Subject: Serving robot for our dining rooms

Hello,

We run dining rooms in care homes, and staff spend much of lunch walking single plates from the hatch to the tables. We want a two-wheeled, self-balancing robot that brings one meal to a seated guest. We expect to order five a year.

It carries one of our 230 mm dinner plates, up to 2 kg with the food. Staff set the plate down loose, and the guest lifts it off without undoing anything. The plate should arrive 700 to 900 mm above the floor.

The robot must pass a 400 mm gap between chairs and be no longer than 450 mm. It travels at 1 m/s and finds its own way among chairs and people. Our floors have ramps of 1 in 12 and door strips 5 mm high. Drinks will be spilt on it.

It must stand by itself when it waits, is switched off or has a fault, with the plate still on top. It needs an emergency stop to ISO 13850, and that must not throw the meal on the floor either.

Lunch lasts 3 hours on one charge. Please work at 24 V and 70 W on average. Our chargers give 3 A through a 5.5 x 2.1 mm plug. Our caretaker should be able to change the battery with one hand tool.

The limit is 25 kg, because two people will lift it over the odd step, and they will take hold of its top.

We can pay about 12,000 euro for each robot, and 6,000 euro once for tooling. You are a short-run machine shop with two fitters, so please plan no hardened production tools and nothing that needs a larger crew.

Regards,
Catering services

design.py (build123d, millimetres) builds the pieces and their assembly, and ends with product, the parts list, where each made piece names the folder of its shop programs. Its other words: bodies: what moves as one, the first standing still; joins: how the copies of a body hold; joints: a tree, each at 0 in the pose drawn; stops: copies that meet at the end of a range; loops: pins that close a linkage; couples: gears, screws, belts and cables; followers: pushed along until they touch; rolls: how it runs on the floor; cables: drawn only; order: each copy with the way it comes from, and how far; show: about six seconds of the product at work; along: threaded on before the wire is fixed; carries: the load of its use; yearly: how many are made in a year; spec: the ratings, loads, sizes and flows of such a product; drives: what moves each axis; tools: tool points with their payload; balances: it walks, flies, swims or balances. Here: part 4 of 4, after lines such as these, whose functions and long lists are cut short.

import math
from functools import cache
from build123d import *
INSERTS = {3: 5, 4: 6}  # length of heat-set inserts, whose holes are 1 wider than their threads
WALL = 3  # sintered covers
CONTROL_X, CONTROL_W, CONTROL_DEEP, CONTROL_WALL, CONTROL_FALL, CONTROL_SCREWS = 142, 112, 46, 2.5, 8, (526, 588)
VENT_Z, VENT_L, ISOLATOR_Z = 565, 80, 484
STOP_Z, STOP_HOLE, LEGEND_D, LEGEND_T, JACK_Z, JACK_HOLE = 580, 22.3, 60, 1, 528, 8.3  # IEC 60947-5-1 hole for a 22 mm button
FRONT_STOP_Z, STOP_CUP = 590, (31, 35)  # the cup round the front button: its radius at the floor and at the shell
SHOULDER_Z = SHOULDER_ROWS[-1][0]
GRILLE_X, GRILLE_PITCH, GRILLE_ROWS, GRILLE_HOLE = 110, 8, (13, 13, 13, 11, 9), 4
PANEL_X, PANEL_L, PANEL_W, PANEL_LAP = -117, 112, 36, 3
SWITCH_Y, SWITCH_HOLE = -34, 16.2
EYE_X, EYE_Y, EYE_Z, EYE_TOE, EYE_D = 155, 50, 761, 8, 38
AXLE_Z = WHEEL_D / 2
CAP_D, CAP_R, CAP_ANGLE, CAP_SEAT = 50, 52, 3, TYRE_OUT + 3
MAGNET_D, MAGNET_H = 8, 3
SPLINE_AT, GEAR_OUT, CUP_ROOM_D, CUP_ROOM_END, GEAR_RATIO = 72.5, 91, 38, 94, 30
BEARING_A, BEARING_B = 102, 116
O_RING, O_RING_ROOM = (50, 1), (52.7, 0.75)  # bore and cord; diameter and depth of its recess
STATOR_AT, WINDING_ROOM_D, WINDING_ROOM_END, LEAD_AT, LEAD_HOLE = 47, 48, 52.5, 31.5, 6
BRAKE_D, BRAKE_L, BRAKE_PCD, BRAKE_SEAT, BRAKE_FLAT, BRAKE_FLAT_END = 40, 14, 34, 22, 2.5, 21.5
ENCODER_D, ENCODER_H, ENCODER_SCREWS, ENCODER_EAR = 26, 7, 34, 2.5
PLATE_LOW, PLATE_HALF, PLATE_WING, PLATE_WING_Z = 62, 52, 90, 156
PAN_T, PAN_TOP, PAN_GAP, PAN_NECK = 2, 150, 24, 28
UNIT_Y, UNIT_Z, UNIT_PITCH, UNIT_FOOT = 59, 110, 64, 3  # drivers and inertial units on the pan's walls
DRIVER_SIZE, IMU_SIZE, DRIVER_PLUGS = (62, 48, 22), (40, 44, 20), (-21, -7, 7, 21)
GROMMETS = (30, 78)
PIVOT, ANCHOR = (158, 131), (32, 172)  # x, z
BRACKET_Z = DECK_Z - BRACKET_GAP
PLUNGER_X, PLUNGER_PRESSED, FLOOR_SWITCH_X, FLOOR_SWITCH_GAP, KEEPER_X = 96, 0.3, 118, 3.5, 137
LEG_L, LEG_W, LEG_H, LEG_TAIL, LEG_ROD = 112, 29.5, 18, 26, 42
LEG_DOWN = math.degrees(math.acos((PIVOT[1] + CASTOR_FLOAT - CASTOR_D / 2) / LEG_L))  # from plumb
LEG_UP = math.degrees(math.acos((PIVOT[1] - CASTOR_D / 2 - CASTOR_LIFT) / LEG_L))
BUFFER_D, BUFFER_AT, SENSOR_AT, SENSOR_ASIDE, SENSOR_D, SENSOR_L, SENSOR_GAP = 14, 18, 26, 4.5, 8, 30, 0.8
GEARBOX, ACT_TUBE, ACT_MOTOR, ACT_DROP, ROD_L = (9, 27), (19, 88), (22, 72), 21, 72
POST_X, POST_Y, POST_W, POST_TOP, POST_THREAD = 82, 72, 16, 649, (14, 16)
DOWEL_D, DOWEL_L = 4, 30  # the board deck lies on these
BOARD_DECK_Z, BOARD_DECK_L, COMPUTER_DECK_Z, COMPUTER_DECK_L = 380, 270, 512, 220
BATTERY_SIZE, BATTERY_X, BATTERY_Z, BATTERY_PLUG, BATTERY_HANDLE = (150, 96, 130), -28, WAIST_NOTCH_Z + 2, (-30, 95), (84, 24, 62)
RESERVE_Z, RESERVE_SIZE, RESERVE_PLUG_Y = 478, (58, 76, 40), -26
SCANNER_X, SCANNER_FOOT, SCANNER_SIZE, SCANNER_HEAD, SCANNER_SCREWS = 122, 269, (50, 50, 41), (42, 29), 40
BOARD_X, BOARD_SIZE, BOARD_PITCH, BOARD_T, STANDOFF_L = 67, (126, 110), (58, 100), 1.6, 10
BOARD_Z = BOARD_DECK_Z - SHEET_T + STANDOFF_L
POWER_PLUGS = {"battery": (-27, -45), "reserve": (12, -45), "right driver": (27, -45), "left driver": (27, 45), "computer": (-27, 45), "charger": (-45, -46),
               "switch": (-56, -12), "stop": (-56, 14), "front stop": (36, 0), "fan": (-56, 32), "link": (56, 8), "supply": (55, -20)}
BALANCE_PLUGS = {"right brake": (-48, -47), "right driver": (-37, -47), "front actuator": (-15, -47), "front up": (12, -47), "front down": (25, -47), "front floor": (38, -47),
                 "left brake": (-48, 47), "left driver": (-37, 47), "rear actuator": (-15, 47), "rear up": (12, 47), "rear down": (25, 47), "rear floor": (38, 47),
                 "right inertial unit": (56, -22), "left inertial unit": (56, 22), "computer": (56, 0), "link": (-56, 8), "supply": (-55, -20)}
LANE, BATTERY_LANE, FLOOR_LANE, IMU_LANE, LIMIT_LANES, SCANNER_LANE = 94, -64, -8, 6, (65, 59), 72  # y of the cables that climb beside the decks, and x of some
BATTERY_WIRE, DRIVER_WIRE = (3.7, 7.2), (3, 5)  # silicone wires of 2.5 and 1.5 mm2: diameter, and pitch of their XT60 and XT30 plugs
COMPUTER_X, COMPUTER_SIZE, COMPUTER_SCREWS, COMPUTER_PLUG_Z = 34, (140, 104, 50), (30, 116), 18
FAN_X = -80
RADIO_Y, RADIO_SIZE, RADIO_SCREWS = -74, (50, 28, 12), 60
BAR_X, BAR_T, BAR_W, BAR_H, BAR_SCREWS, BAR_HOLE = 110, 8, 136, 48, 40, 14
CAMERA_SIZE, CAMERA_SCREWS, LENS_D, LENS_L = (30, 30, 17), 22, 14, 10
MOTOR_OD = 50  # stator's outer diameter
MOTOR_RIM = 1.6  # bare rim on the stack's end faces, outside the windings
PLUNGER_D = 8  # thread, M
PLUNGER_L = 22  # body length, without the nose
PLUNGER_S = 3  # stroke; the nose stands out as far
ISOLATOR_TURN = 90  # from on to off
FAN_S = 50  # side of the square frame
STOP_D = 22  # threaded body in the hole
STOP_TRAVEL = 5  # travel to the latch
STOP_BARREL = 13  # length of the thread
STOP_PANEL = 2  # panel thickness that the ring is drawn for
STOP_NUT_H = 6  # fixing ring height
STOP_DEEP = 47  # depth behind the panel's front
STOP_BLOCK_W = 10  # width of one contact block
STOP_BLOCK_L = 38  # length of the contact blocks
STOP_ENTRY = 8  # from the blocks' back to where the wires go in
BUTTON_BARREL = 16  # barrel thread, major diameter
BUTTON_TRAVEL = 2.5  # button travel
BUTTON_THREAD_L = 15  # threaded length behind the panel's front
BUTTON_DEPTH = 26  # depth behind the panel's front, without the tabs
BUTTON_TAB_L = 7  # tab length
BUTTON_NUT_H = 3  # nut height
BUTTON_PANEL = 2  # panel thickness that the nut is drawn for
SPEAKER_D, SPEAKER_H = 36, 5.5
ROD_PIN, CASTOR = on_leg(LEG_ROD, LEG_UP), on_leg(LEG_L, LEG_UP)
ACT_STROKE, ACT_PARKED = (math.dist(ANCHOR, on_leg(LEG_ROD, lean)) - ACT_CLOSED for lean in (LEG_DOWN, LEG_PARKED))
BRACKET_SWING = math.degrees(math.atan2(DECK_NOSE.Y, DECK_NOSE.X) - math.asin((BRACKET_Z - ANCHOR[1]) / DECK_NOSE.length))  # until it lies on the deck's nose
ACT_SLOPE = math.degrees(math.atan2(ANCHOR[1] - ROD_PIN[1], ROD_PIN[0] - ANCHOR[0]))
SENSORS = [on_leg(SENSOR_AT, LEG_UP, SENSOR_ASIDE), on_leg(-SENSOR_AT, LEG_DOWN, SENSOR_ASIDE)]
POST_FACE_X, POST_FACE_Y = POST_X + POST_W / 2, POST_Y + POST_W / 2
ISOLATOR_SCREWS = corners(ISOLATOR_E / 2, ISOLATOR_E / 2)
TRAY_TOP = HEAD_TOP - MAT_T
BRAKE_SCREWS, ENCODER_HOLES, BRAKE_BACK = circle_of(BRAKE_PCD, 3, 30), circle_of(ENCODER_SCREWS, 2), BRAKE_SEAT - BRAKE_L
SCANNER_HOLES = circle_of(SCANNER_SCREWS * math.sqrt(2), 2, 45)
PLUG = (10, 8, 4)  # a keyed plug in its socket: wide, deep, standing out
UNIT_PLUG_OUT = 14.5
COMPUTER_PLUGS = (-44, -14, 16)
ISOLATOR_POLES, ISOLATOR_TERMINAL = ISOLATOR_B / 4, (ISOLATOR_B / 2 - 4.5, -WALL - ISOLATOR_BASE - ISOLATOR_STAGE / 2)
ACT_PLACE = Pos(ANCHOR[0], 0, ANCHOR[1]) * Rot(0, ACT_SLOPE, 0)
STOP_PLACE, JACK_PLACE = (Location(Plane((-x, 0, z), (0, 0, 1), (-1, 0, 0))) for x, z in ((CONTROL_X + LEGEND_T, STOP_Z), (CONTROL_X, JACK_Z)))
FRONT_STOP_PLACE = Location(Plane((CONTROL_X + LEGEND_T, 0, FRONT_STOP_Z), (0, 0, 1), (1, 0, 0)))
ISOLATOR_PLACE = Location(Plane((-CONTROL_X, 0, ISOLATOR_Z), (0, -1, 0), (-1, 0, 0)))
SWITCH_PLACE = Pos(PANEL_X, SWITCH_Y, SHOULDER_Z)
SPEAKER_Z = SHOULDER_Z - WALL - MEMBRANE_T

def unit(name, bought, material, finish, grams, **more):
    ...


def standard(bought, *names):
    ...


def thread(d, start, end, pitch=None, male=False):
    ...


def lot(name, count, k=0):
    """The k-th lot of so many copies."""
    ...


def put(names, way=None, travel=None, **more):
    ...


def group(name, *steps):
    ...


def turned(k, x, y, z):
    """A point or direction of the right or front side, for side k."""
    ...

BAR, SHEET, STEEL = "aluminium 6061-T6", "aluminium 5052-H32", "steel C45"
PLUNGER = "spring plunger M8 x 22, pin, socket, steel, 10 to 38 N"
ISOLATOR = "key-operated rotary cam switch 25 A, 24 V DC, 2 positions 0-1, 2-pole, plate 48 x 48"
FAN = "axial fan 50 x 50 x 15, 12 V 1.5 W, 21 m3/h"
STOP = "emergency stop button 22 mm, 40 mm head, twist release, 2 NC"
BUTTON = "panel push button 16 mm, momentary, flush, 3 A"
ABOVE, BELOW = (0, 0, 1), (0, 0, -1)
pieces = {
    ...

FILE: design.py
    **unit("Spring plunger", PLUNGER, "mild steel", "blackened steel", 5.6, threads=[thread(PLUNGER_D, (0, 0, -PLUNGER_L), (0, 0, 0), 1.25, True)]),
    **unit("Plunger pin", PLUNGER, "hardened steel", "hardened steel", 0.5),
    **unit("Servo driver", "brushless servo driver 24 V, 8 A, 15 A peak, CAN", "aluminium", "dark blue paint", 140),
    **unit("Inertial unit", "inertial sensor, three gyros and accelerometers, 5 V, serial", "aluminium", "orange paint", 60),
    **unit("Battery", "lithium iron phosphate battery 24 V 10 Ah, with protection board, thermistor and handle", "cells in an ABS case", "blue plastic", 2500),
    **unit("Reserve battery", "lithium iron phosphate battery 19.8 V 1.1 Ah, 30 A, six 18650 power cells, with protection and balancing board and thermistor",
           "cells in an ABS case", "dark green plastic", 300),
    **unit("Laser scanner", "laser scanner 50 x 50 x 70, 4 m, 5 V 2.5 W, USB", "PC", "black plastic", 160, threads=[thread(3, (x, y, 0), (x, y, 8)) for x, y in SCANNER_HOLES]),
    **unit("Computer", "embedded vision computer 12 V 18 W, finned case", "aluminium", "dark grey paint", 1000),
    **unit("Radio", "radio modem 2.4 GHz with aerial, USB, 5 V", "ABS", "black plastic", 35),
    **unit("Camera", "colour camera 30 x 30 with M12 lens, USB, 5 V", "aluminium", "black paint", 35,
           threads=[thread(3, (x, 0, 0), (x, 0, 6)) for x in (-CAMERA_SCREWS / 2, CAMERA_SCREWS / 2)]),
    **unit("Fan", FAN, "pbt, glass-filled", "black plastic", 19), **unit("Fan impeller", FAN, "pbt, glass-filled", "dark grey plastic", 13),
    **unit("Loudspeaker", "voice loudspeaker, 36 mm round, 8 ohm 1 W", "zinc steel", "black", 9),
    **unit("Stop button", STOP, "PA6", "black plastic", 14, threads=[thread(STOP_D, (0, 0, -STOP_BARREL), (0, 0, -0.5), 1.5, True)]),
    **unit("Stop head", STOP, "PA6", "red plastic", 14), **unit("Stop contacts", STOP, "PA6", "grey plastic", 28),
    **unit("Button nut", STOP, "PA6", "grey plastic", 4, threads=[thread(STOP_D, (0, 0, -STOP_PANEL - STOP_NUT_H), (0, 0, -STOP_PANEL), 1.5)]),
    **unit("Stop legend", "plain yellow backing disc 60 mm for a 22 mm emergency stop", "PVC", "yellow plastic", 3),
    **unit("Main switch", BUTTON, "stainless steel 304", "blackened steel", 13.7, threads=[thread(BUTTON_BARREL, (0, 0, 0), (0, 0, -BUTTON_THREAD_L), 1, True)]),
    **unit("Main button", BUTTON, "stainless steel 304", "blackened steel", 2.3),
    **unit("Main switch nut", BUTTON, "nickel brass", "nickel", 2.4, threads=[thread(BUTTON_BARREL, (0, 0, -BUTTON_PANEL), (0, 0, -BUTTON_PANEL - BUTTON_NUT_H), 1)]),
    **unit("Isolator plate", ISOLATOR, "ABS", "yellow plastic", 22), **unit("Isolator key", ISOLATOR, "nickel brass", "nickel", 14),
    **unit("Isolator switch", ISOLATOR, "PA6", "black plastic", 60, threads=[thread(4, (x, y, -WALL), (x, y, -WALL - 12)) for x, y in ISOLATOR_SCREWS]),
    **unit("Hub seal", "rotary shaft seal 20 x 35 x 7, type AS, nbr", "rubber", "black rubber", 10),
    **unit("Motor seal", "rotary shaft seal 10 x 17 x 3, type A, fkm", "rubber", "brown rubber", 1),
    **unit("Well plug", "silicone blanking plug for a 9 mm hole, flat head 12", "silicone", "black rubber", 0.6),
    **unit("Grommet", "snap-in rubber grommet for a 20 mm hole in 5 mm plate, bore 15", "rubber", "black rubber", 2.5, flexible=True),
    **unit("Leg bush", "flanged plain bush 8 x 10 x 10, flange 15, plastic", "filled pa6 with solid lubricant", "dark grey plastic", 0.55),
    **unit("Bore circlip", "bore circlip DIN 472 32 x 1.2, groove 33.7 x 1.3", "spring steel", "blackened spring steel", 2.3),
    **unit("Wave washer", "wave spring washer for bearing 626, 18.6 x 15.3 x 0.25, 25 N", "spring steel", "bright steel", 0.17, flexible=True),
    **unit("Key", "parallel key DIN6885 A 4 x 4 x 14, steel C45", STEEL, "bright steel", 1.6),
    **unit("Dinner plate", "dinner plate 230", "porcelain", "white ceramic", 480, prop=True), **unit("Steak", "steak of the meal", "food", "#5e3426 plastic", 200, prop=True),
    **unit("Broccoli", "broccoli of the meal", "food", "#2c5c1e plastic", 15, prop=True), **unit("Carrot", "carrot of the meal", "food", "#e8862a plastic", 8, prop=True),
    # Both sizes of ball bearing are the sealed kind (2RS), greased for life; the motor's have C3 clearance.
    **standard("BEARING 6002", "Axle bearing outer ring", "Axle bearing inner ring"), **standard("BEARING 6800", "Motor bearing outer ring", "Motor bearing inner ring"),
    **standard("ISO7380 M4x8", "Pan screw", "Unit screw", "Tray screw", "Computer screw", "Radio screw", "Base screw", "Waist screw",
               "Comb screw", "Shoulder screw", "Top screw", "Battery screw"),
    **standard("ISO7380 M4x10", "Frame screw", "Front shell screw"), **standard("ISO7380 M4x12", "Lug screw"),
    **standard("ISO7380 M4x16", "Rear shell screw", "Keeper screw", "Isolator screw"), **standard(f"ISO2338 {DOWEL_D}x{DOWEL_L}", "Post dowel"),
    **standard("ISO4762 M3x8", "Board screw", "Shaft screw", "Encoder screw", "Scanner screw", "Head screw"), **standard("ISO4762 M3x10", "Flexspline screw"),
    **standard("ISO4762 M3x12", "Spline screw", "Camera screw"), **standard("ISO4762 M3x20", "Brake screw"), **standard("ISO4762 M4x12", "Deck screw", "Hanger screw", "Neck screw", "Bar screw"),
    **standard("ISO4762 M4x16", "Sleeve screw"), **standard("ISO4762 M4x20", "Fan screw"), **standard("ISO4762 M4x45", "Motor screw"), **standard("ISO4762 M5x12", "Hub screw with thread lock"),
    **standard("ISO4762 M5x16", "Post screw"), **standard("ISO4762 M6x12", "Wheel screw"), **standard("ISO10642 M4x8", "Disc screw"), **standard("ISO4026 M3x4", "Set screw"),
    **standard(f"ORING {O_RING[0]}x{O_RING[1]}", "Sleeve O-ring"), **standard("DIN6799 6", "Bracket clip", "Hanger clip", "Leg clip"),
    **standard("ISO4035 M8x1", "Switch nut", "Floor switch nut", "Socket nut"), **standard("ISO4035 M8", "Plunger nut"),
    **standard("CLINCH M4", "Pan nut", "Comb nut", "Deck nut"), **standard(f"STANDOFF M3x{STANDOFF_L}", "Standoff"), **standard(f"INSERT M3x{INSERTS[3]}", "Head insert"),
    **standard(f"INSERT M4x{INSERTS[4]}", "Shell insert", "Tray insert"), **standard(f"MAGNET {MAGNET_D}x{MAGNET_H}", "Cap magnet"), **standard("JACK 5.5x2.1", "Charging socket"),
}

# The screws that turn with a wheel or rotor go in with medium thread lock, which no join names
bodies, joins, joints, couples, loops, stops, followers, drives = {"chassis": []}, [], [], [], [], [], [], []
drive_steps, leg_steps, wheel_steps = [], [], []

for k, side in enumerate(("right", "left")):
    def n(name, count=1):
        return lot(name, count, k) if count > 1 else f"{name}-{k + 1}"

    out, inward, wheel, rotor = turned(k, 0, -1, 0), turned(k, 0, 1, 0), f"{side} wheel", f"{side} rotor"
    axle_rings = list(zip(n("Axle bearing outer ring", 2), n("Axle bearing inner ring", 2)))
    rotor_rings = list(zip(n("Motor bearing outer ring", 2), n("Motor bearing inner ring", 2)))
    bodies[wheel] = [*map(n, ("Axle", "Flexspline", "Clamp ring", "Inner spacer", "Key", "Wheel hub", "Hub washer", "Hub screw with thread lock", "Rim", "Tyre", "Wheel disc")),
                     *n("Axle bearing inner ring", 2), *n("Flexspline screw", 6), *n("Wheel screw", 3), *n("Disc screw", 3), *n("Disc cap", 3), *n("Cap magnet", 3)]
    bodies[rotor] = [*map(n, ("Motor shaft", "Motor rotor", "Wave generator", "Shaft washer", "Shaft screw", "Brake disc", "Encoder disc")), *n("Motor bearing inner ring", 2), *n("Set screw", 2)]
    joints += [{"name": name, "type": "hinge", "on": "chassis", "moves": name, "at": turned(k, 0, -y, AXLE_Z), "axis": [0, 1, 0]} for name, y in ((wheel, BEARING_B), (rotor, STATOR_AT))]
    couples.append({"follows": rotor, "drive": wheel, "ratio": -GEAR_RATIO, "between": [n("Wave generator"), n("Flexspline")], "unit": True})
    drives.append({"joint": wheel, "by": [n("Motor stator"), n("Motor rotor")], "rated": 2.5, "peak": 7, "speed": 900, "brake": True})
    joins += [[n("Motor stator"), n("Motor housing"), "glue"], [n("Motor rotor"), n("Motor shaft"), "glue"], [n("Encoder disc"), n("Motor shaft"), "glue"],
              [n("Brake disc"), n("Motor shaft"), "glue"], [n("Tyre"), n("Rim"), "glue"], [rotor_rings[0][0], n("Motor housing"), "glue"], [n("Bore circlip"), n("Drive sleeve"), "snap"],
              [n("Motor seal"), n("Motor housing"), "press"], [n("Hub seal"), n("Drive sleeve"), "press"],
              *[[inner, n("Axle"), "press"] for _, inner in axle_rings], *[[inner, n("Motor shaft"), "press"] for _, inner in rotor_rings],
              *[[magnet, cap, "glue"] for magnet, cap in zip(n("Cap magnet", 3), n("Disc cap", 3))],
              *[[magnet, screw, "magnet"] for magnet, screw in zip(n("Cap magnet", 3), n("Disc screw", 3))]]
    key_way = turned(k, math.cos(math.radians(CAP_ANGLE)), 0, math.sin(math.radians(CAP_ANGLE)))
    drive_steps += [
        group(f"{side} motor",
              put(n("Motor housing")), put(list(rotor_rings[0]), inward, 40), put([n("Motor stator"), n("Motor windings")], inward, 35),
              put(n("Motor shaft"), inward, 58), put(n("Motor rotor"), inward, 52), put(list(rotor_rings[1]), inward, 32), put(n("Wave washer"), inward, 28),
              put(n("Motor end cap"), inward, 35), put([n("Brake"), n("Brake disc")], inward, 25), put(n("Brake screw", 3), inward, 25),
              put([n("Encoder"), n("Encoder disc")], inward, 15), put(n("Encoder screw", 2), inward, 15),
              put(n("Motor seal"), out, 18), put(n("Sleeve O-ring"), out, 18), put(n("Wave generator"), out, 15), put(n("Shaft washer"), out, 5), put(n("Shaft screw"), out, 12),
              put(n("Set screw", 2)[0], turned(k, 1, 0, 0), 10), put(n("Set screw", 2)[1], ABOVE, 10)),
        group(f"{side} drive",
              put(n("Drive sleeve")), put(list(axle_rings[0]), inward, 80), put(n("Outer spacer"), inward, 70), put(n("Inner spacer"), inward, 70),
              put(list(axle_rings[1]), inward, 60), put(n("Bore circlip"), inward, 50), put(n("Axle"), inward, 100), put(n("Flexspline"), inward, 35),
              put(n("Clamp ring"), inward, 35), put(n("Flexspline screw", 6), inward, 45), put(n("Circular spline"), inward, 20), put(n("Spline screw", 6), inward, 25),
              put(f"@{side} motor", inward, 25), put(n("Motor screw", 4), inward, 55), put(n("Side plate"), out, 55), put(n("Sleeve screw", 6), out, 20),
              put(n("Key"), key_way, 10), put(n("Hub seal"), out, 25), put(n("Wheel hub"), out, 25), put(n("Hub washer"), out, 5), put(n("Hub screw with thread lock"), out, 15)),
        put(f"@{side} drive", out, 110), put(n("Deck screw", 4), ABOVE, 15)]
    wheel_steps += [group(wheel, put(n("Rim")), put(n("Tyre"), out, 30)), put(f"@{wheel}", out, 40), put(n("Wheel screw", 3), out, 20),
                    put(n("Wheel disc"), out, 15), put(n("Disc screw", 3), out, 12)]
    for cap, magnet in zip(n("Disc cap", 3), n("Cap magnet", 3)):
        wheel_steps += [group(cap.lower(), put(cap), put(magnet, inward, 8)), put("@" + cap.lower(), out, 15)]

for k, end in enumerate(("front", "rear")):
    def n(name, count=1):
        return lot(name, count, k) if count > 1 else f"{name}-{k + 1}"

    def at(point):
        return turned(k, point[0], 0, point[1])

    head_side, clip_side = turned(k, 0, 1, 0), turned(k, 0, -1, 0)
    bracket, leg, case, support, castor, plunger = (f"{end} {name}" for name in ("bracket", "leg", "actuator", "support", "castor", "plunger"))
    rod_way, pins = turned(k, math.cos(math.radians(ACT_SLOPE)), 0, -math.sin(math.radians(ACT_SLOPE))), n("Bracket pin", 3)
    leg_flank = turned(k, -math.cos(math.radians(LEG_UP)), 0, math.sin(math.radians(LEG_UP)))
    bodies |= {bracket: [n("Support bracket"), n("Support keeper"), n("Keeper screw"), *pins, *n("Bracket clip", 3), *n("Leg buffer", 2), *n("Limit switch", 2), *n("Switch nut", 2)],
               leg: [n("Support leg"), *n("Leg bush", 2), *n("Leg pin", 2), *n("Leg clip", 2)], castor: [n("Support wheel")], case: [n("Actuator"), *n("Anchor spacer", 2)],
               support: [n("Actuator rod")], plunger: [n("Plunger pin")]}
    lifted = {"after": {bracket: BRACKET_SWING}}  # by the floor, before the leg is right down
    joints += [{"name": bracket, "type": "hinge", "on": "chassis", "moves": bracket, "at": at(ANCHOR), "axis": clip_side, "range": [0, BRACKET_SWING]},
               {"name": plunger, "type": "slide", "on": "chassis", "moves": plunger, "at": at((PLUNGER_X, BRACKET_Z)), "axis": ABOVE, "range": [0, PLUNGER_S - PLUNGER_PRESSED]},
               {"name": leg, "type": "hinge", "on": bracket, "moves": leg, "at": at(PIVOT), "axis": clip_side, "range": [0, LEG_UP - LEG_DOWN], **lifted},
               {"name": castor, "type": "hinge", "on": leg, "moves": castor, "at": at(CASTOR), "axis": [0, 1, 0]},
               {"name": case, "type": "hinge", "on": bracket, "moves": case, "at": at(ANCHOR), "axis": head_side, "range": [-1, 4]},  # a free pin that follows the leg
               {"name": support, "type": "slide", "on": case, "moves": support, "at": at(ROD_PIN), "axis": rod_way, "range": [0, ACT_STROKE], **lifted}]
    loops.append({"between": [support, leg], "at": at(ROD_PIN), "axis": [0, 1, 0]})
    followers.append({"joint": plunger, "between": [n("Plunger pin"), n("Support bracket")], "toward": -1})
    stops += [{"joint": leg, "at": angle, "between": [n("Support leg"), buffer]} for angle, buffer in zip((0, LEG_UP - LEG_DOWN), n("Leg buffer", 2))]
    stops += [{"joint": bracket, "at": angle, "between": [n(name), "Base deck-1"]} for angle, name in ((0, "Support keeper"), (BRACKET_SWING, "Support bracket"))]
    drives.append({"joint": support, "by": [n("Actuator"), n("Actuator rod")], "rated": 300, "peak": 400, "speed": 40, "brake": True})  # no brake but its self-locking screw
    joins += [[bush, n("Support leg"), "press"] for bush in n("Leg bush", 2)] + [[spacer, n("Actuator"), "press"] for spacer in n("Anchor spacer", 2)]
    leg_steps += [
        group(case, put([n("Actuator"), n("Actuator rod")]), put(n("Anchor spacer", 2)[0], head_side, 8), put(n("Anchor spacer", 2)[1], clip_side, 8)),
        group(leg, put(n("Support leg")), put(n("Leg bush", 2)[0], head_side, 12), put(n("Leg bush", 2)[1], clip_side, 12), put(n("Support wheel"), BELOW, 50),
              put(f"@{case}", leg_flank, 30), put(n("Leg pin", 2), head_side, 40), put(n("Leg clip", 2), turned(k, -1, 0, 0), 12)),
        group(support, put(n("Support bracket")),
              *[step for buffer, pin in zip(n("Leg buffer", 2)[::-1], pins[:0:-1]) for step in (put(buffer, turned(k, 1, 0, 0), 50), put(pin, head_side, 45))],
              put(f"@{leg}", BELOW, 80), put(pins[0], head_side, 45), put(n("Support hanger", 2)[0], head_side, 10), put(n("Support hanger", 2)[1], clip_side, 10),
              put(n("Hanger pin"), head_side, 62), put(n("Limit switch", 2), clip_side, 10), put(n("Switch nut", 2), clip_side, 30),
              put([n("Hanger clip"), *n("Bracket clip", 3)[:2]], turned(k, -1, 0, 0), 8), put(n("Bracket clip", 3)[2], turned(k, -1, 0, 0), 8)),
        put(f"@{support}", BELOW, 20), put(n("Hanger screw", 4), ABOVE, 15), put(n("Support keeper"), ABOVE, 12), put(n("Keeper screw"), ABOVE, 20),
        put([n("Spring plunger"), n("Plunger pin")], ABOVE, 12), put(n("Plunger nut"), ABOVE, 20), put(n("Floor switch"), ABOVE, 8), put(n("Floor switch nut"), ABOVE, 28)]

for name, copy, case, place, travel in (("stop button", "Stop head-1", "Stop button-1", STOP_PLACE, STOP_TRAVEL), ("front stop button", "Stop head-2", "Stop button-2", FRONT_STOP_PLACE, STOP_TRAVEL), ("main button", "Main button-1", "Main switch-1", SWITCH_PLACE, BUTTON_TRAVEL)):
    bodies[name] = [copy]
    joints.append({"name": name, "type": "slide", "on": "chassis", "moves": name, "at": list(place.position), "axis": list(-Plane(place).z_dir), "range": [0, travel], "holds_by": [copy, case]})

bodies["isolator"] = ["Isolator key-1"]
joints.append({"name": "isolator", "type": "hinge", "on": "chassis", "moves": "isolator", "at": list(ISOLATOR_PLACE.position), "axis": [-1, 0, 0], "range": [0, ISOLATOR_TURN],
               "holds_by": ["Isolator key-1", "Isolator switch-1"]})

joins += [*[[nut, "Chassis pan-1", "press"] for nut in lot("Pan nut", 8)], *[[nut, "Board deck-1", "press"] for nut in lot("Comb nut", 4) + lot("Standoff", 12)],
          *[[nut, "Computer deck-1", "press"] for nut in lot("Deck nut", 8)], *[[dowel, post, "press"] for dowel, post in zip(lot("Post dowel", 4), lot("Frame post", 4))],
          *[[insert, host, "press"] for name, count, host in (("Head insert", 4, "Head shell-1"), ("Shell insert", 4, "Shell frame-1"), ("Tray insert", 2, "Battery tray-1"))
            for insert in lot(name, count)],  # knurled, and melted in with a hot tip
          *[[grommet, "Base deck-1", "snap"] for grommet in lot("Grommet", 4)], *[[stopper, "Head top-1", "press"] for stopper in lot("Well plug", 4)],
          ["Shell frame-1", "Front shell-1", "glue"], ["Shell frame-2", "Rear shell-1", "glue"], ["Top gasket-1", "Head shell-1", "glue"], ["Battery pad-1", "Battery bar-1", "glue"],
          *[[strip, "Rear shell-1", "glue"] for strip in lot("Side strip", 2)],
          *[[ring, other, "glue"] for ring, window in zip(lot("Eye ring", 2), lot("Eye window", 2)) for other in (window, "Head shell-1")],
          ["Scanner window-1", "Front shell-1", "glue"], ["Grille membrane-1", "Shoulder cap-1", "glue"], ["Loudspeaker-1", "Grille membrane-1", "glue"], ["Switch panel-1", "Shoulder cap-1", "glue"],
          ["Plate mat-1", "Head top-1", "rests"], ["Dinner plate-1", "Plate mat-1", "rests"],
          *[[food, "Dinner plate-1", "rests"] for food in ["Steak-1", *lot("Broccoli", 2), *lot("Carrot", 4)]]]

FORE, AFT, LEFT, RIGHT = (1, 0, 0), (-1, 0, 0), (0, 1, 0), (0, -1, 0)
EYE_WAYS = [(math.cos(math.radians(EYE_TOE)), side * math.sin(math.radians(EYE_TOE)), 0) for side in (-1, 1)]


def shelf_screws(k):
    screws = lot("Frame screw", 4, k)
    return [put(screws[:2], LEFT, 12), put(screws[2:], RIGHT, 12)]


def lug_steps(k):
    return [step for i, (name, way) in enumerate((("Front lug", FORE), ("Rear lug", AFT)))
            for step in (put(lot(name, 2, k), way, 10), put(lot("Lug screw", 2, 2 * i + k), way, 12))]


# The cables are laid as each deck goes in, and have no steps of their own
order = [
    put("Base deck-1"), put(lot("Grommet", 4), ABOVE, 12), *leg_steps,
    *[step for post, dowel in zip(lot("Frame post", 4), lot("Post dowel", 4)) for step in (group(post.lower(), put(post), put(dowel, FORE, 25)), put("@" + post.lower(), ABOVE, 10))],
    put(lot("Post screw", 4), BELOW, 20), *drive_steps,
    group("pan", put("Chassis pan-1"), put(lot("Pan nut", 2) + lot("Pan nut", 2, 2), AFT, 6), put(lot("Pan nut", 2, 1) + lot("Pan nut", 2, 3), FORE, 6)), put("@pan", BELOW, 100),
    put(lot("Pan screw", 4), FORE, 12), put(lot("Pan screw", 4, 1), AFT, 12),
    *[step for k, way in enumerate((FORE, AFT))
      for step in (put([f"Servo driver-{k + 1}", f"Inertial unit-{k + 1}"], way, 10), put(lot("Unit screw", 2, k) + lot("Unit screw", 2, 2 + k), way, 12))],
    put("Waist band-1", ABOVE, 460), put(lot("Waist screw", 4), ABOVE, 12),
    group("battery tray", put("Battery tray-1"), put(lot("Tray insert", 2), AFT, 8)), put("@battery tray", ABOVE, 460), put(lot("Tray screw", 4), ABOVE, 12),
    group("scanner", put("Scanner bracket-1"), put("Laser scanner-1", ABOVE, 10), put(lot("Scanner screw", 2), BELOW, 12), put("Slot surround-1", ABOVE, 40)),
    put("@scanner", FORE, 30), put(lot("Frame screw", 2, 4), FORE, 12), put(lot("Frame screw", 2, 5), FORE, 90),
    group("board deck", put("Board deck-1"), put(lot("Standoff", 12), BELOW, 12), put(lot("Comb nut", 2), RIGHT, 6), put(lot("Comb nut", 2, 1), LEFT, 6),
          put(["Power board-1", "Balance board-1"], ABOVE, 10), put(lot("Board screw", 12), ABOVE, 10)),
    put("@board deck", ABOVE, 310), *shelf_screws(0),
    put("Cable comb-1", LEFT, 10), put(lot("Comb screw", 2), LEFT, 20), put("Cable comb-2", RIGHT, 10), put(lot("Comb screw", 2, 1), RIGHT, 20), *lug_steps(0),
    put("Reserve battery-1", FORE, 30), put(lot("Frame screw", 2, 6), FORE, 12),
    group("computer deck", put("Computer deck-1"), put(lot("Deck nut", 8), BELOW, 6), put("Computer-1", ABOVE, 10), put(lot("Computer screw", 4), ABOVE, 12),
          put(["Fan-1", "Fan impeller-1"], ABOVE, 10), put(lot("Fan screw", 4), ABOVE, 25)),
    put("@computer deck", ABOVE, 180), *shelf_screws(1),
    group("control panel", put("Control panel-1"), put(["Stop legend-1", "Charging socket-1"], AFT, 20), put(["Stop button-1", "Stop head-1"], AFT, 20),
          put(["Button nut-1", "Socket nut-1"], FORE, 15), put("Stop contacts-1", FORE, 15),
          put("Isolator switch-1", FORE, 10), put(["Isolator plate-1", "Isolator key-1"], AFT, 50), put(lot("Isolator screw", 4), AFT, 20)),
    put("@control panel", AFT, 30), put(lot("Frame screw", 2, 7) + lot("Frame screw", 2, 8), AFT, 12),
    group("front stop", put("Stop panel-1"), put("Stop legend-2", FORE, 20), put(["Stop button-2", "Stop head-2"], FORE, 20), put("Button nut-2", AFT, 15), put("Stop contacts-2", AFT, 15)),
    put("@front stop", FORE, 30), put(lot("Frame screw", 2, 9) + lot("Frame screw", 2, 10), FORE, 12),
    group("top deck", put("Top deck-1"), put("Neck tube-1", ABOVE, 10), put(lot("Neck screw", 4), BELOW, 15), put("Radio-1", BELOW, 10), put(lot("Radio screw", 2), BELOW, 12)),
    put("@top deck", ABOVE, 70), put(lot("Post screw", 4, 1), ABOVE, 20), *lug_steps(1),
    put("Base shell-1", FORE, 210), put("Base shell-2", AFT, 210), put(lot("Base screw", 4), RIGHT, 45), put(lot("Base screw", 4, 1), LEFT, 45), *wheel_steps,
    group("switch panel", put("Switch panel-1"), put(["Main switch-1", "Main button-1"], ABOVE, 40), put("Main switch nut-1", BELOW, 35)),
    group("shoulder", put("Shoulder cap-1"), put("@switch panel", BELOW, 30), put("Grille membrane-1", BELOW, 20), put("Loudspeaker-1", BELOW, 20)),
    put("@shoulder", ABOVE, 100), put(lot("Shoulder screw", 4), ABOVE, 30), put("Neck collar-1", ABOVE, 60),
    group("head shell", put("Head shell-1"), put(lot("Head insert", 4), ABOVE, 8),
          *[put(f"{name}-{k + 1}", way, 12) for k, way in enumerate(EYE_WAYS) for name in ("Eye ring", "Eye window")]),
    put("@head shell", ABOVE, 25),
    group("head plate", put("Head plate-1"), put("Camera bar-1", ABOVE, 10), put(lot("Bar screw", 2), BELOW, 15), put(lot("Camera", 2), FORE, 15), put(lot("Camera screw", 4), AFT, 15)),
    put("@head plate", path=[[0, 0, 4], [-27, 0, 0], [0, 0, 90]]), put(lot("Neck screw", 4, 1), ABOVE, 15), put(lot("Head screw", 4), ABOVE, 12),
    put("Top gasket-1", ABOVE, 12), put("Head top-1", ABOVE, 75), put(lot("Top screw", 4), ABOVE, 75), put(lot("Well plug", 4), ABOVE, 10), put("Plate mat-1", ABOVE, 10),
    group("front shell", put("Front shell-1"), put(["Shell frame-1", "Scanner window-1"], AFT, 200), put(lot("Shell insert", 4), AFT, 8)),
    put("@front shell", FORE, 200), put(lot("Front shell screw", 4), AFT, 12),
    put("Battery-1", AFT, 220), group("battery bar", put("Battery bar-1"), put("Battery pad-1", FORE, 5)), put("@battery bar", AFT, 70), put(lot("Battery screw", 2), AFT, 15),
    group("rear shell", put("Rear shell-1"), put("Shell frame-2", FORE, 200), put(lot("Side strip", 2), FORE, 30)),
    put("@rear shell", AFT, 220), put(lot("Rear shell screw", 4), AFT, 100),
    put("Dinner plate-1", ABOVE, 10), put(["Steak-1", *lot("Broccoli", 2), *lot("Carrot", 4)], ABOVE, 20),
]


def cable(d, colour, *points, start="chassis"):
    """A cable along these corners, each rounded to three and a half diameters."""
    points, through = [Vector(p) for p in points], []
    ways = [(b - a).normalized() for a, b in zip(points, points[1:])]
    for corner, before, after in zip(points[1:], ways, ways[1:]):
        reach = 3.5 * d * math.tan(math.radians(before.get_angle(after)) / 2)
        through += [(corner - before * reach, before), (corner + after * reach, after)]
    through = [(points[0], ways[0]), *through, (points[-1], ways[-1])]
    return {"d": d, "finish": f"{colour} rubber", "through": [["chassis" if k else start, list(p), list(way)] for k, (p, way) in enumerate(through)]}


def pair(d, apart, *points):
    """A red and a black wire, each so far to its side of these corners, and level with the other at both ends."""
    points, apart = [Vector(point) for point in points], Vector(apart)
    first, last = (points[1] - points[0]).normalized(), (points[-1] - points[-2]).normalized()
    shifts = [apart - first * apart.dot(first), *[apart] * (len(points) - 2), apart - last * apart.dot(last)]
    return [cable(d, colour, *[point + shift * side for point, shift in zip(points, shifts)]) for colour, side in (("red", 1), ("black", -1))]


def to_board(board_x, place, height):
    """The last corners of a cable that climbs through a comb and comes down into a board's plug."""
    x, y = board_x + place[0], place[1]
    lane = math.copysign(LANE, y)
    return [(x, lane, UNDER_COMB), (x, lane, height), (x, y, height), (x, y, PLUG_Z)]


def down_to(name, height, board_x=-BOARD_X, plugs=POWER_PLUGS, aside=0):
    return [(board_x + plugs[name][0] + aside, plugs[name][1], z) for z in (height, PLUG_Z)]


def to_balance(name, climb, height, inside):
    """The same for a plug that lies further on than its place in the comb; the cable passes inside the posts."""
    side = math.copysign(1, BALANCE_PLUGS[name][1])
    return [(climb, side * LANE, UNDER_COMB), (climb, side * LANE, height), (climb, side * inside, height), *down_to(name, height, BOARD_X, BALANCE_PLUGS)]


def terminal(pole, side, out):
    """The corners of a wire that leaves the isolator sideways: pole -1 is the battery's, 1 the reserve's."""
    return [(-CONTROL_X - ISOLATOR_TERMINAL[1], side * y, ISOLATOR_Z + pole * ISOLATOR_POLES) for y in (ISOLATOR_TERMINAL[0], out)]


def battery_wire(side, height):
    """From the battery's plug up through the comb."""
    half = side * BATTERY_WIRE[1] / 2
    z, x = BATTERY_PLUG_Z - half, BATTERY_LANE + half
    return [(BATTERY_PLUG_X, BATTERY_PLUG_Y, z), (half - 128, BATTERY_PLUG_Y, z), (half - 128, -LANE, z), (x, -LANE, z), (x, -LANE, height)]


PLUG_Z, VH_PITCH = BOARD_Z + BOARD_T + 1, 3.96
UNIT_PLUG_X, DRIVER_PLUG_Z = PLATE_HALF + PAN_T + UNIT_PLUG_OUT, UNIT_Z + DRIVER_SIZE[1] / 2 + PLUG[2]
SUPPLY_Y, CAN_Y, PHASE_Y, FEEDBACK_Y = (x - UNIT_Y for x in DRIVER_PLUGS)
GX, GY = GROMMETS
UNDER, OVER, UNDER_COMB, PC_Y, PC_Z = 171, 275, 330, COMPUTER_SIZE[1] / 2 + PLUG[2], COMPUTER_DECK_Z + COMPUTER_PLUG_Z
PC_PLUGS = [COMPUTER_X + x for x in COMPUTER_PLUGS]
BATTERY_PLUG_X, BATTERY_PLUG_Y, BATTERY_PLUG_Z = BATTERY_X - BATTERY_SIZE[0] / 2 - PLUG[2], BATTERY_PLUG[0], BATTERY_Z + BATTERY_PLUG[1]
STOP_WIRE_X = STOP_DEEP - STOP_ENTRY - CONTROL_X - LEGEND_T
ACT_LEAD = (ACT_PLACE * Pos(sum(GEARBOX) / 2, -ACT_MOTOR[0] / 2, -7)).position
SENSOR_END = -LEG_W / 2 - SENSOR_GAP - SENSOR_L
RED_LANE, BLACK_LANE, BATTERY_POLE_Z = BATTERY_LANE + BATTERY_WIRE[1] / 2, BATTERY_LANE - BATTERY_WIRE[1] / 2, ISOLATOR_Z - ISOLATOR_POLES
BATTERY_PINS, RESERVE_PINS = ({side: POWER_PLUGS[name][0] - BOARD_X + side * wire[1] / 2 for side in (-1, 1)} for name, wire in (("battery", BATTERY_WIRE), ("reserve", DRIVER_WIRE)))
RESERVE_LEADS = {side: (POST_FACE_X - PLUG[2], RESERVE_PLUG_Y - side * DRIVER_WIRE[1] / 2, RESERVE_Z) for side in (-1, 1)}
CHARGER_WAY = [(13 - CONTROL_X, 0, JACK_Z), (-119, 0, JACK_Z), (-119, -44, JACK_Z), (-128, -46, 500), (-128, -46, 450), *down_to("charger", 425)]
BRAKE_LEAD_Y, FLOOR_SWITCH_TOP = -(BRAKE_SEAT + BRAKE_BACK) / 2, BRACKET_Z + FLOOR_SWITCH_GAP + SENSOR_L

# Rails
#   Isolator: its two poles break the red wires of battery and reserve, and leave the whole robot dead.
#   24 V bus, 20 A fuse, 2.5 mm2: battery -> isolator -> power board. The charging socket feeds the battery through a 4 A fuse and a diode, so its pin is dead.
#   Reserve, 19.8 V, 30 A, 20 A fuse, 1.5 mm2: isolator -> a transistor that is on only with the latch -> a 30 A diode -> bus. It carries the whole peak of 19 A
#     at 17 V, which leaves 5 N m a wheel at 1 m/s. It is kept at 21 V; the standby controller loads and reads it each minute, and parks the robot if it is weak.
#   24 V logic rail, 7 A fuse: a transistor latch, which the main switch sets and the main controller's watchdog holds. It lets go 8 s after the last heartbeat,
#     whether that ends on purpose (the switch held down, the robot parked) or by a fault. The rail feeds the 12 V converter and the balance board.
#   Stop circuit, category 1, two channels: each runs through one contact of both stop buttons, which the power board puts in series.
#     Either button clears both channels' latches, and each latch's timer drops its own force-guided relay 2.2 s later.
#     The relays' contacts lie in series in both motor rails and in the support rail. Either watchdog, and the charging socket's break contact, clear both latches too.
#     Only the main switch sets them again, and only if both relays' break contacts report them open.
#     While a latch is clear, gates drive both supports down (1 s), whatever the controllers say, and the robot is braked from its 1 m/s (0.9 s).
#   24 V motor rails, 2 x 7.5 A peak, a 10 A fuse and 1.5 mm2 each: relays -> soft start -> servo driver -> phase cable -> wheel motor. Each encoder reports to its driver.
#   24 V support rail, 2 x 1.4 A peak and 2 x 0.17 A, 0.75 mm2: logic rail -> relays -> the balance board's two bridges -> actuators (their screws lock themselves),
#     and its brake switch -> both parking brakes, which close without current. Each bridge is stopped by its up switch, and by its down or floor switch;
#     the main controller reads these and the potentiometers.
#   12 V, 3 A converter, 2.2 A drawn: computer and fan. The computer feeds and reads both cameras, the scanner and the radio by USB, and drives the loudspeaker.
#   5 V, 1 A, made on the balance board: the main and the standby controller, each with its own inertial unit and watchdog. A watchdog takes its controller off the
#     drivers' CAN bus 10 ms after its last heartbeat; the other one then balances the robot until it stands on its supports. A serial line goes to the computer.
#   Plugs: on each board, like plugs have like pins. The fan (0.13 A) and the serial line take JST PH, the CAN bus JST XA, the charger (3 A) Micro-Fit.
cables = [
    cable(BATTERY_WIRE[0], "red", *battery_wire(1, BATTERY_POLE_Z), (RED_LANE, -45, BATTERY_POLE_Z), *terminal(-1, -1, 45)[::-1]),
    cable(BATTERY_WIRE[0], "red", *terminal(-1, 1, 36), (BATTERY_PINS[1], 36, 464), *down_to("battery", 454, aside=BATTERY_WIRE[1] / 2)),
    cable(BATTERY_WIRE[0], "black", *battery_wire(-1, 436), (BLACK_LANE, -56, 436), (BATTERY_PINS[-1], -56, 436), *down_to("battery", 412, aside=-BATTERY_WIRE[1] / 2)),
    cable(DRIVER_WIRE[0], "red", RESERVE_LEADS[1], (40, *RESERVE_LEADS[1][1:]), (0, -45, ISOLATOR_Z + ISOLATOR_POLES), *terminal(1, -1, 45)[::-1]),
    cable(DRIVER_WIRE[0], "red", *terminal(1, 1, 36), (RESERVE_PINS[1], 36, 490), *down_to("reserve", 455, aside=DRIVER_WIRE[1] / 2)),
    cable(DRIVER_WIRE[0], "black", RESERVE_LEADS[-1], (RESERVE_PINS[-1], *RESERVE_LEADS[-1][1:]), *down_to("reserve", 440, aside=-DRIVER_WIRE[1] / 2)),
    *pair(1.8, (2.2, 2.2, 0), *CHARGER_WAY), cable(1.5, "white", *CHARGER_WAY),
    *pair(DRIVER_WIRE[0], Vector(1, 0, 1) * DRIVER_WIRE[1] / 2, (UNIT_PLUG_X, SUPPLY_Y, DRIVER_PLUG_Z), (UNIT_PLUG_X, SUPPLY_Y, 158), (-GX, -GY, 158), (-GX, -GY, OVER),
          *to_board(-BOARD_X, POWER_PLUGS["right driver"], 430)),
    *pair(DRIVER_WIRE[0], Vector(1, 0, -1) * DRIVER_WIRE[1] / 2, (-UNIT_PLUG_X, -SUPPLY_Y, DRIVER_PLUG_Z), (-UNIT_PLUG_X, -SUPPLY_Y, 152), (-GX, GY, 174), (-GX, GY, OVER),
          *to_board(-BOARD_X, POWER_PLUGS["left driver"], 430)),
    cable(4, "grey", (UNIT_PLUG_X, CAN_Y, DRIVER_PLUG_Z), (UNIT_PLUG_X, CAN_Y, 154), (GX - 3.5, 3.5 - GY, 154), (GX - 3.5, 3.5 - GY, OVER), *to_board(BOARD_X, BALANCE_PLUGS["right driver"], 420)),
    cable(4, "grey", (-UNIT_PLUG_X, -CAN_Y, DRIVER_PLUG_Z), (-UNIT_PLUG_X, -CAN_Y, 158), (-10, 66, 158), (GX - 4.5, GY - 1, 158), (GX - 4.5, GY - 1, OVER), *to_board(BOARD_X, BALANCE_PLUGS["left driver"], 420)),
    cable(1.3, "grey", *down_to("link", 415)[::-1], *down_to("link", 415, BOARD_X, BALANCE_PLUGS)),  # flat, ten cores
    *[cable(2, colour, *[(x, y + side * VH_PITCH, z) for x, y, z in (*down_to("supply", 416)[::-1], *down_to("supply", 416, BOARD_X, BALANCE_PLUGS))])
      for side, colour in ((-1, "red"), (0, "black"), (1, "orange"))],
    *pair(1.5, (0, 1, 0), (PANEL_X, SWITCH_Y, SHOULDER_Z - BUTTON_DEPTH - BUTTON_TAB_L), (PANEL_X, SWITCH_Y, 548), (-132, SWITCH_Y, 518), (-132, SWITCH_Y, 445), *down_to("switch", 415)),
    *[cable(1.5, colour, (STOP_WIRE_X, side * (STOP_BLOCK_L / 2 - 6), STOP_Z + up * STOP_BLOCK_W / 2), (STOP_WIRE_X, side * (27 + 2 * up), STOP_Z + up * STOP_BLOCK_W / 2),
            (-118, side * (27 + 2 * up), 550), (-128, side * (27 + 2 * up), 530), (-128, side * (27 + 2 * up), 454),
            *[(x, y + side * (2.5 + 1.25 * up), z) for x, y, z in down_to("stop", 425)])
      for side in (-1, 1) for up, colour in ((-1, "yellow"), (1, "blue"))],
    *[cable(1.5, colour, (-STOP_WIRE_X, side * (STOP_BLOCK_L / 2 - 6), FRONT_STOP_Z + up * STOP_BLOCK_W / 2), (-STOP_WIRE_X, side * (46 + 2 * up), FRONT_STOP_Z + up * STOP_BLOCK_W / 2),
            (118, side * (46 + 2 * up), 560), (118, side * (46 + 2 * up), 462 + 2 * up), (POWER_PLUGS["front stop"][0] - BOARD_X, side * (46 + 2 * up), 462 + 2 * up),
            *[(x, y + side * (2.5 - 1.25 * up), z) for x, y, z in down_to("front stop", 462 + 2 * up)])
      for side in (-1, 1) for up, colour in ((-1, "yellow"), (1, "blue"))],
    *pair(1.5, (0, 1.2, 1.2), (FAN_X - FAN_S / 2, 0, COMPUTER_DECK_Z + 10), (-113, 0, COMPUTER_DECK_Z + 10), (-113, 42, COMPUTER_DECK_Z + 10), (-128, 42, 500), (-128, 42, 450), *down_to("fan", 425)),
    cable(4, "red", *down_to("computer", 445)[::-1], (PC_PLUGS[0], 92, 462), (PC_PLUGS[0], 92, PC_Z), (PC_PLUGS[0], PC_Y, PC_Z)),

    cable(3, "grey", *down_to("computer", 444, BOARD_X, BALANCE_PLUGS)[::-1], (70, -30, 444), (PC_PLUGS[2], -92, 465), (PC_PLUGS[2], -92, PC_Z), (PC_PLUGS[2], -PC_Y, PC_Z)),
    cable(4, "black", (SCANNER_X, SCANNER_SIZE[1] / 2 + PLUG[2], SCANNER_FOOT + 16), (SCANNER_X, 70, SCANNER_FOOT + 16), (100, LANE, 290), (SCANNER_LANE, LANE, 295), (SCANNER_LANE, LANE, 455), (PC_PLUGS[2], 92, 495),
          (PC_PLUGS[2], 92, PC_Z), (PC_PLUGS[2], PC_Y, PC_Z)),
    cable(3, "black", (0, RADIO_Y, POST_TOP - RADIO_SIZE[2] - PLUG[2]), (0, RADIO_Y, 600), (PC_PLUGS[0], -92, 570), (PC_PLUGS[0], -92, PC_Z), (PC_PLUGS[0], -PC_Y, PC_Z)),
    *pair(1.5, (1.5, 0, 0), (GRILLE_X, 0, SPEAKER_Z - SPEAKER_H), (GRILLE_X, 0, 630), (PC_PLUGS[1] + 20, -40, 610), (PC_PLUGS[1], -80, 570), (PC_PLUGS[1], -80, PC_Z), (PC_PLUGS[1], -PC_Y, PC_Z)),
]
for k, (side, end) in enumerate((("right", "front"), ("left", "rear"))):
    lane = -1 if k == 0 else 1
    cables += [
        cable(4, "orange", *(turned(k, *p) for p in ((0, -LEAD_AT, AXLE_Z + MOTOR_OD / 2 - MOTOR_RIM), (0, -LEAD_AT, 155), (UNIT_PLUG_X, PHASE_Y, 155), (UNIT_PLUG_X, PHASE_Y, DRIVER_PLUG_Z)))),
        cable(3, "grey", *(turned(k, *p) for p in ((0, ENCODER_H / 2 - BRAKE_BACK, AXLE_Z + ENCODER_D / 2), (0, ENCODER_H / 2 - BRAKE_BACK, 178), (0, FEEDBACK_Y, 178),
                                                   (UNIT_PLUG_X, FEEDBACK_Y, 178), (UNIT_PLUG_X, FEEDBACK_Y, DRIVER_PLUG_Z)))),
        cable(3, "white", turned(k, 0, BRAKE_LEAD_Y, AXLE_Z + BRAKE_D / 2), turned(k, 0, BRAKE_LEAD_Y, 148), (-18, lane * 45, 148), (-GX + 2, lane * (GY - 5), 148), (-GX + 2, lane * (GY - 5), 250),
              *to_board(BOARD_X, BALANCE_PLUGS[f"{side} brake"], 420)),
        cable(3, "grey", *(turned(1 - k, *p) for p in ((UNIT_PLUG_X, UNIT_Y + 10, UNIT_Z + IMU_SIZE[1] / 2 + PLUG[2]), (UNIT_PLUG_X, UNIT_Y + 10, 154), (GX + 5.5, GY - 2, 176), (GX + 5.5, GY - 2, 215), (GX + 8, GY - 14, 235), (IMU_LANE, GY - 14, 262), (IMU_LANE, GY - 14, 290))),
              *to_balance(f"{side} inertial unit", IMU_LANE, 436, BALANCE_PLUGS["left inertial unit"][1])),
        cable(3, "black", *(turned(k, *p) for p in ((FLOOR_SWITCH_X, 0, FLOOR_SWITCH_TOP), (FLOOR_SWITCH_X, 0, 232), (FLOOR_SWITCH_X, -58, 232))), (FLOOR_LANE, lane * 58, 232), (FLOOR_LANE, lane * 88, 262),
              *to_balance(f"{end} floor", FLOOR_LANE, 429, 36)),
        cable(4, "black", turned(k, *ACT_LEAD), turned(k, ACT_LEAD.X, -30, ACT_LEAD.Z), *([(ACT_LEAD.X, -48, 166)] if k == 0 else [(-ACT_LEAD.X, 54, 166), (GX - 12, 54, UNDER)]),
              (GX + 1, lane * (GY - 4.5), UNDER), (GX + 1, lane * (GY - 4.5), OVER), *to_board(BOARD_X, BALANCE_PLUGS[f"{end} actuator"], 420), start=f"{end} actuator"),
        cable(3.5, "black", (BAR_X, lane * EYE_Y, EYE_Z), (80, lane * EYE_Y, EYE_Z), (12, lane * 15, EYE_Z), (12, lane * 15, 568), (134, lane * 15, 568), (134, lane * 15, PC_Z),
              (COMPUTER_X + COMPUTER_SIZE[0] / 2 + PLUG[2], lane * 15, PC_Z))]
    for (x, z), state, bend, slot, level, climb, height in zip(SENSORS, ("up", "down"), (-68, -60), (3.5, -3.5)[::lane], (UNDER - 3, UNDER + 4), LIMIT_LANES[::lane], (415, 422)):
        cables.append(cable(3, "black", turned(k, x, SENSOR_END, z), turned(k, x, bend, z), turned(k, 95, -90, level), *([(-10, 90, level)] if k else []),
                            (GX + slot, lane * (GY + 3.5), level), (GX + slot, lane * (GY + 3.5), 245), *to_balance(f"{end} {state}", climb, height, 62), start=f"{end} bracket"))

PARKED = {f"{end} {joint}": value for end in ("front", "rear") for joint, value in (("support", ACT_PARKED), ("bracket", BRACKET_SWING / 2))}

product = {
    "name": "Two-wheeled self-balancing food serving robot",
    "yearly": 5,
    "balances": True,
    "pieces": pieces, "bodies": bodies, "joins": joins, "joints": joints, "couples": couples, "loops": loops, "stops": stops, "followers": followers, "drives": drives,
    "rolls": {"along": [1, 0, 0], "wheels": [["right wheel", "Tyre-1"], ["left wheel", "Tyre-2"]]},
    "tools": [{"on": "Head top-1", "at": [0, 0, TRAY_TOP], "payload_kg": 2}],
    "carries": [{"on": ["Head top-1"], "newtons": 20}],
    "cables": cables,
    "order": order,
    "show": [{"move": PARKED, "seconds": 1}, {"move": dict.fromkeys(PARKED, 0), "seconds": 1}, {"move": {"roll": 700}, "seconds": 2.5}, {"move": PARKED, "seconds": 1.5}],
    "spec": {"size": [396, 324, None], "grams": 20000,
             "volts": 24, "watts": 70, "run_hours": 3},
}
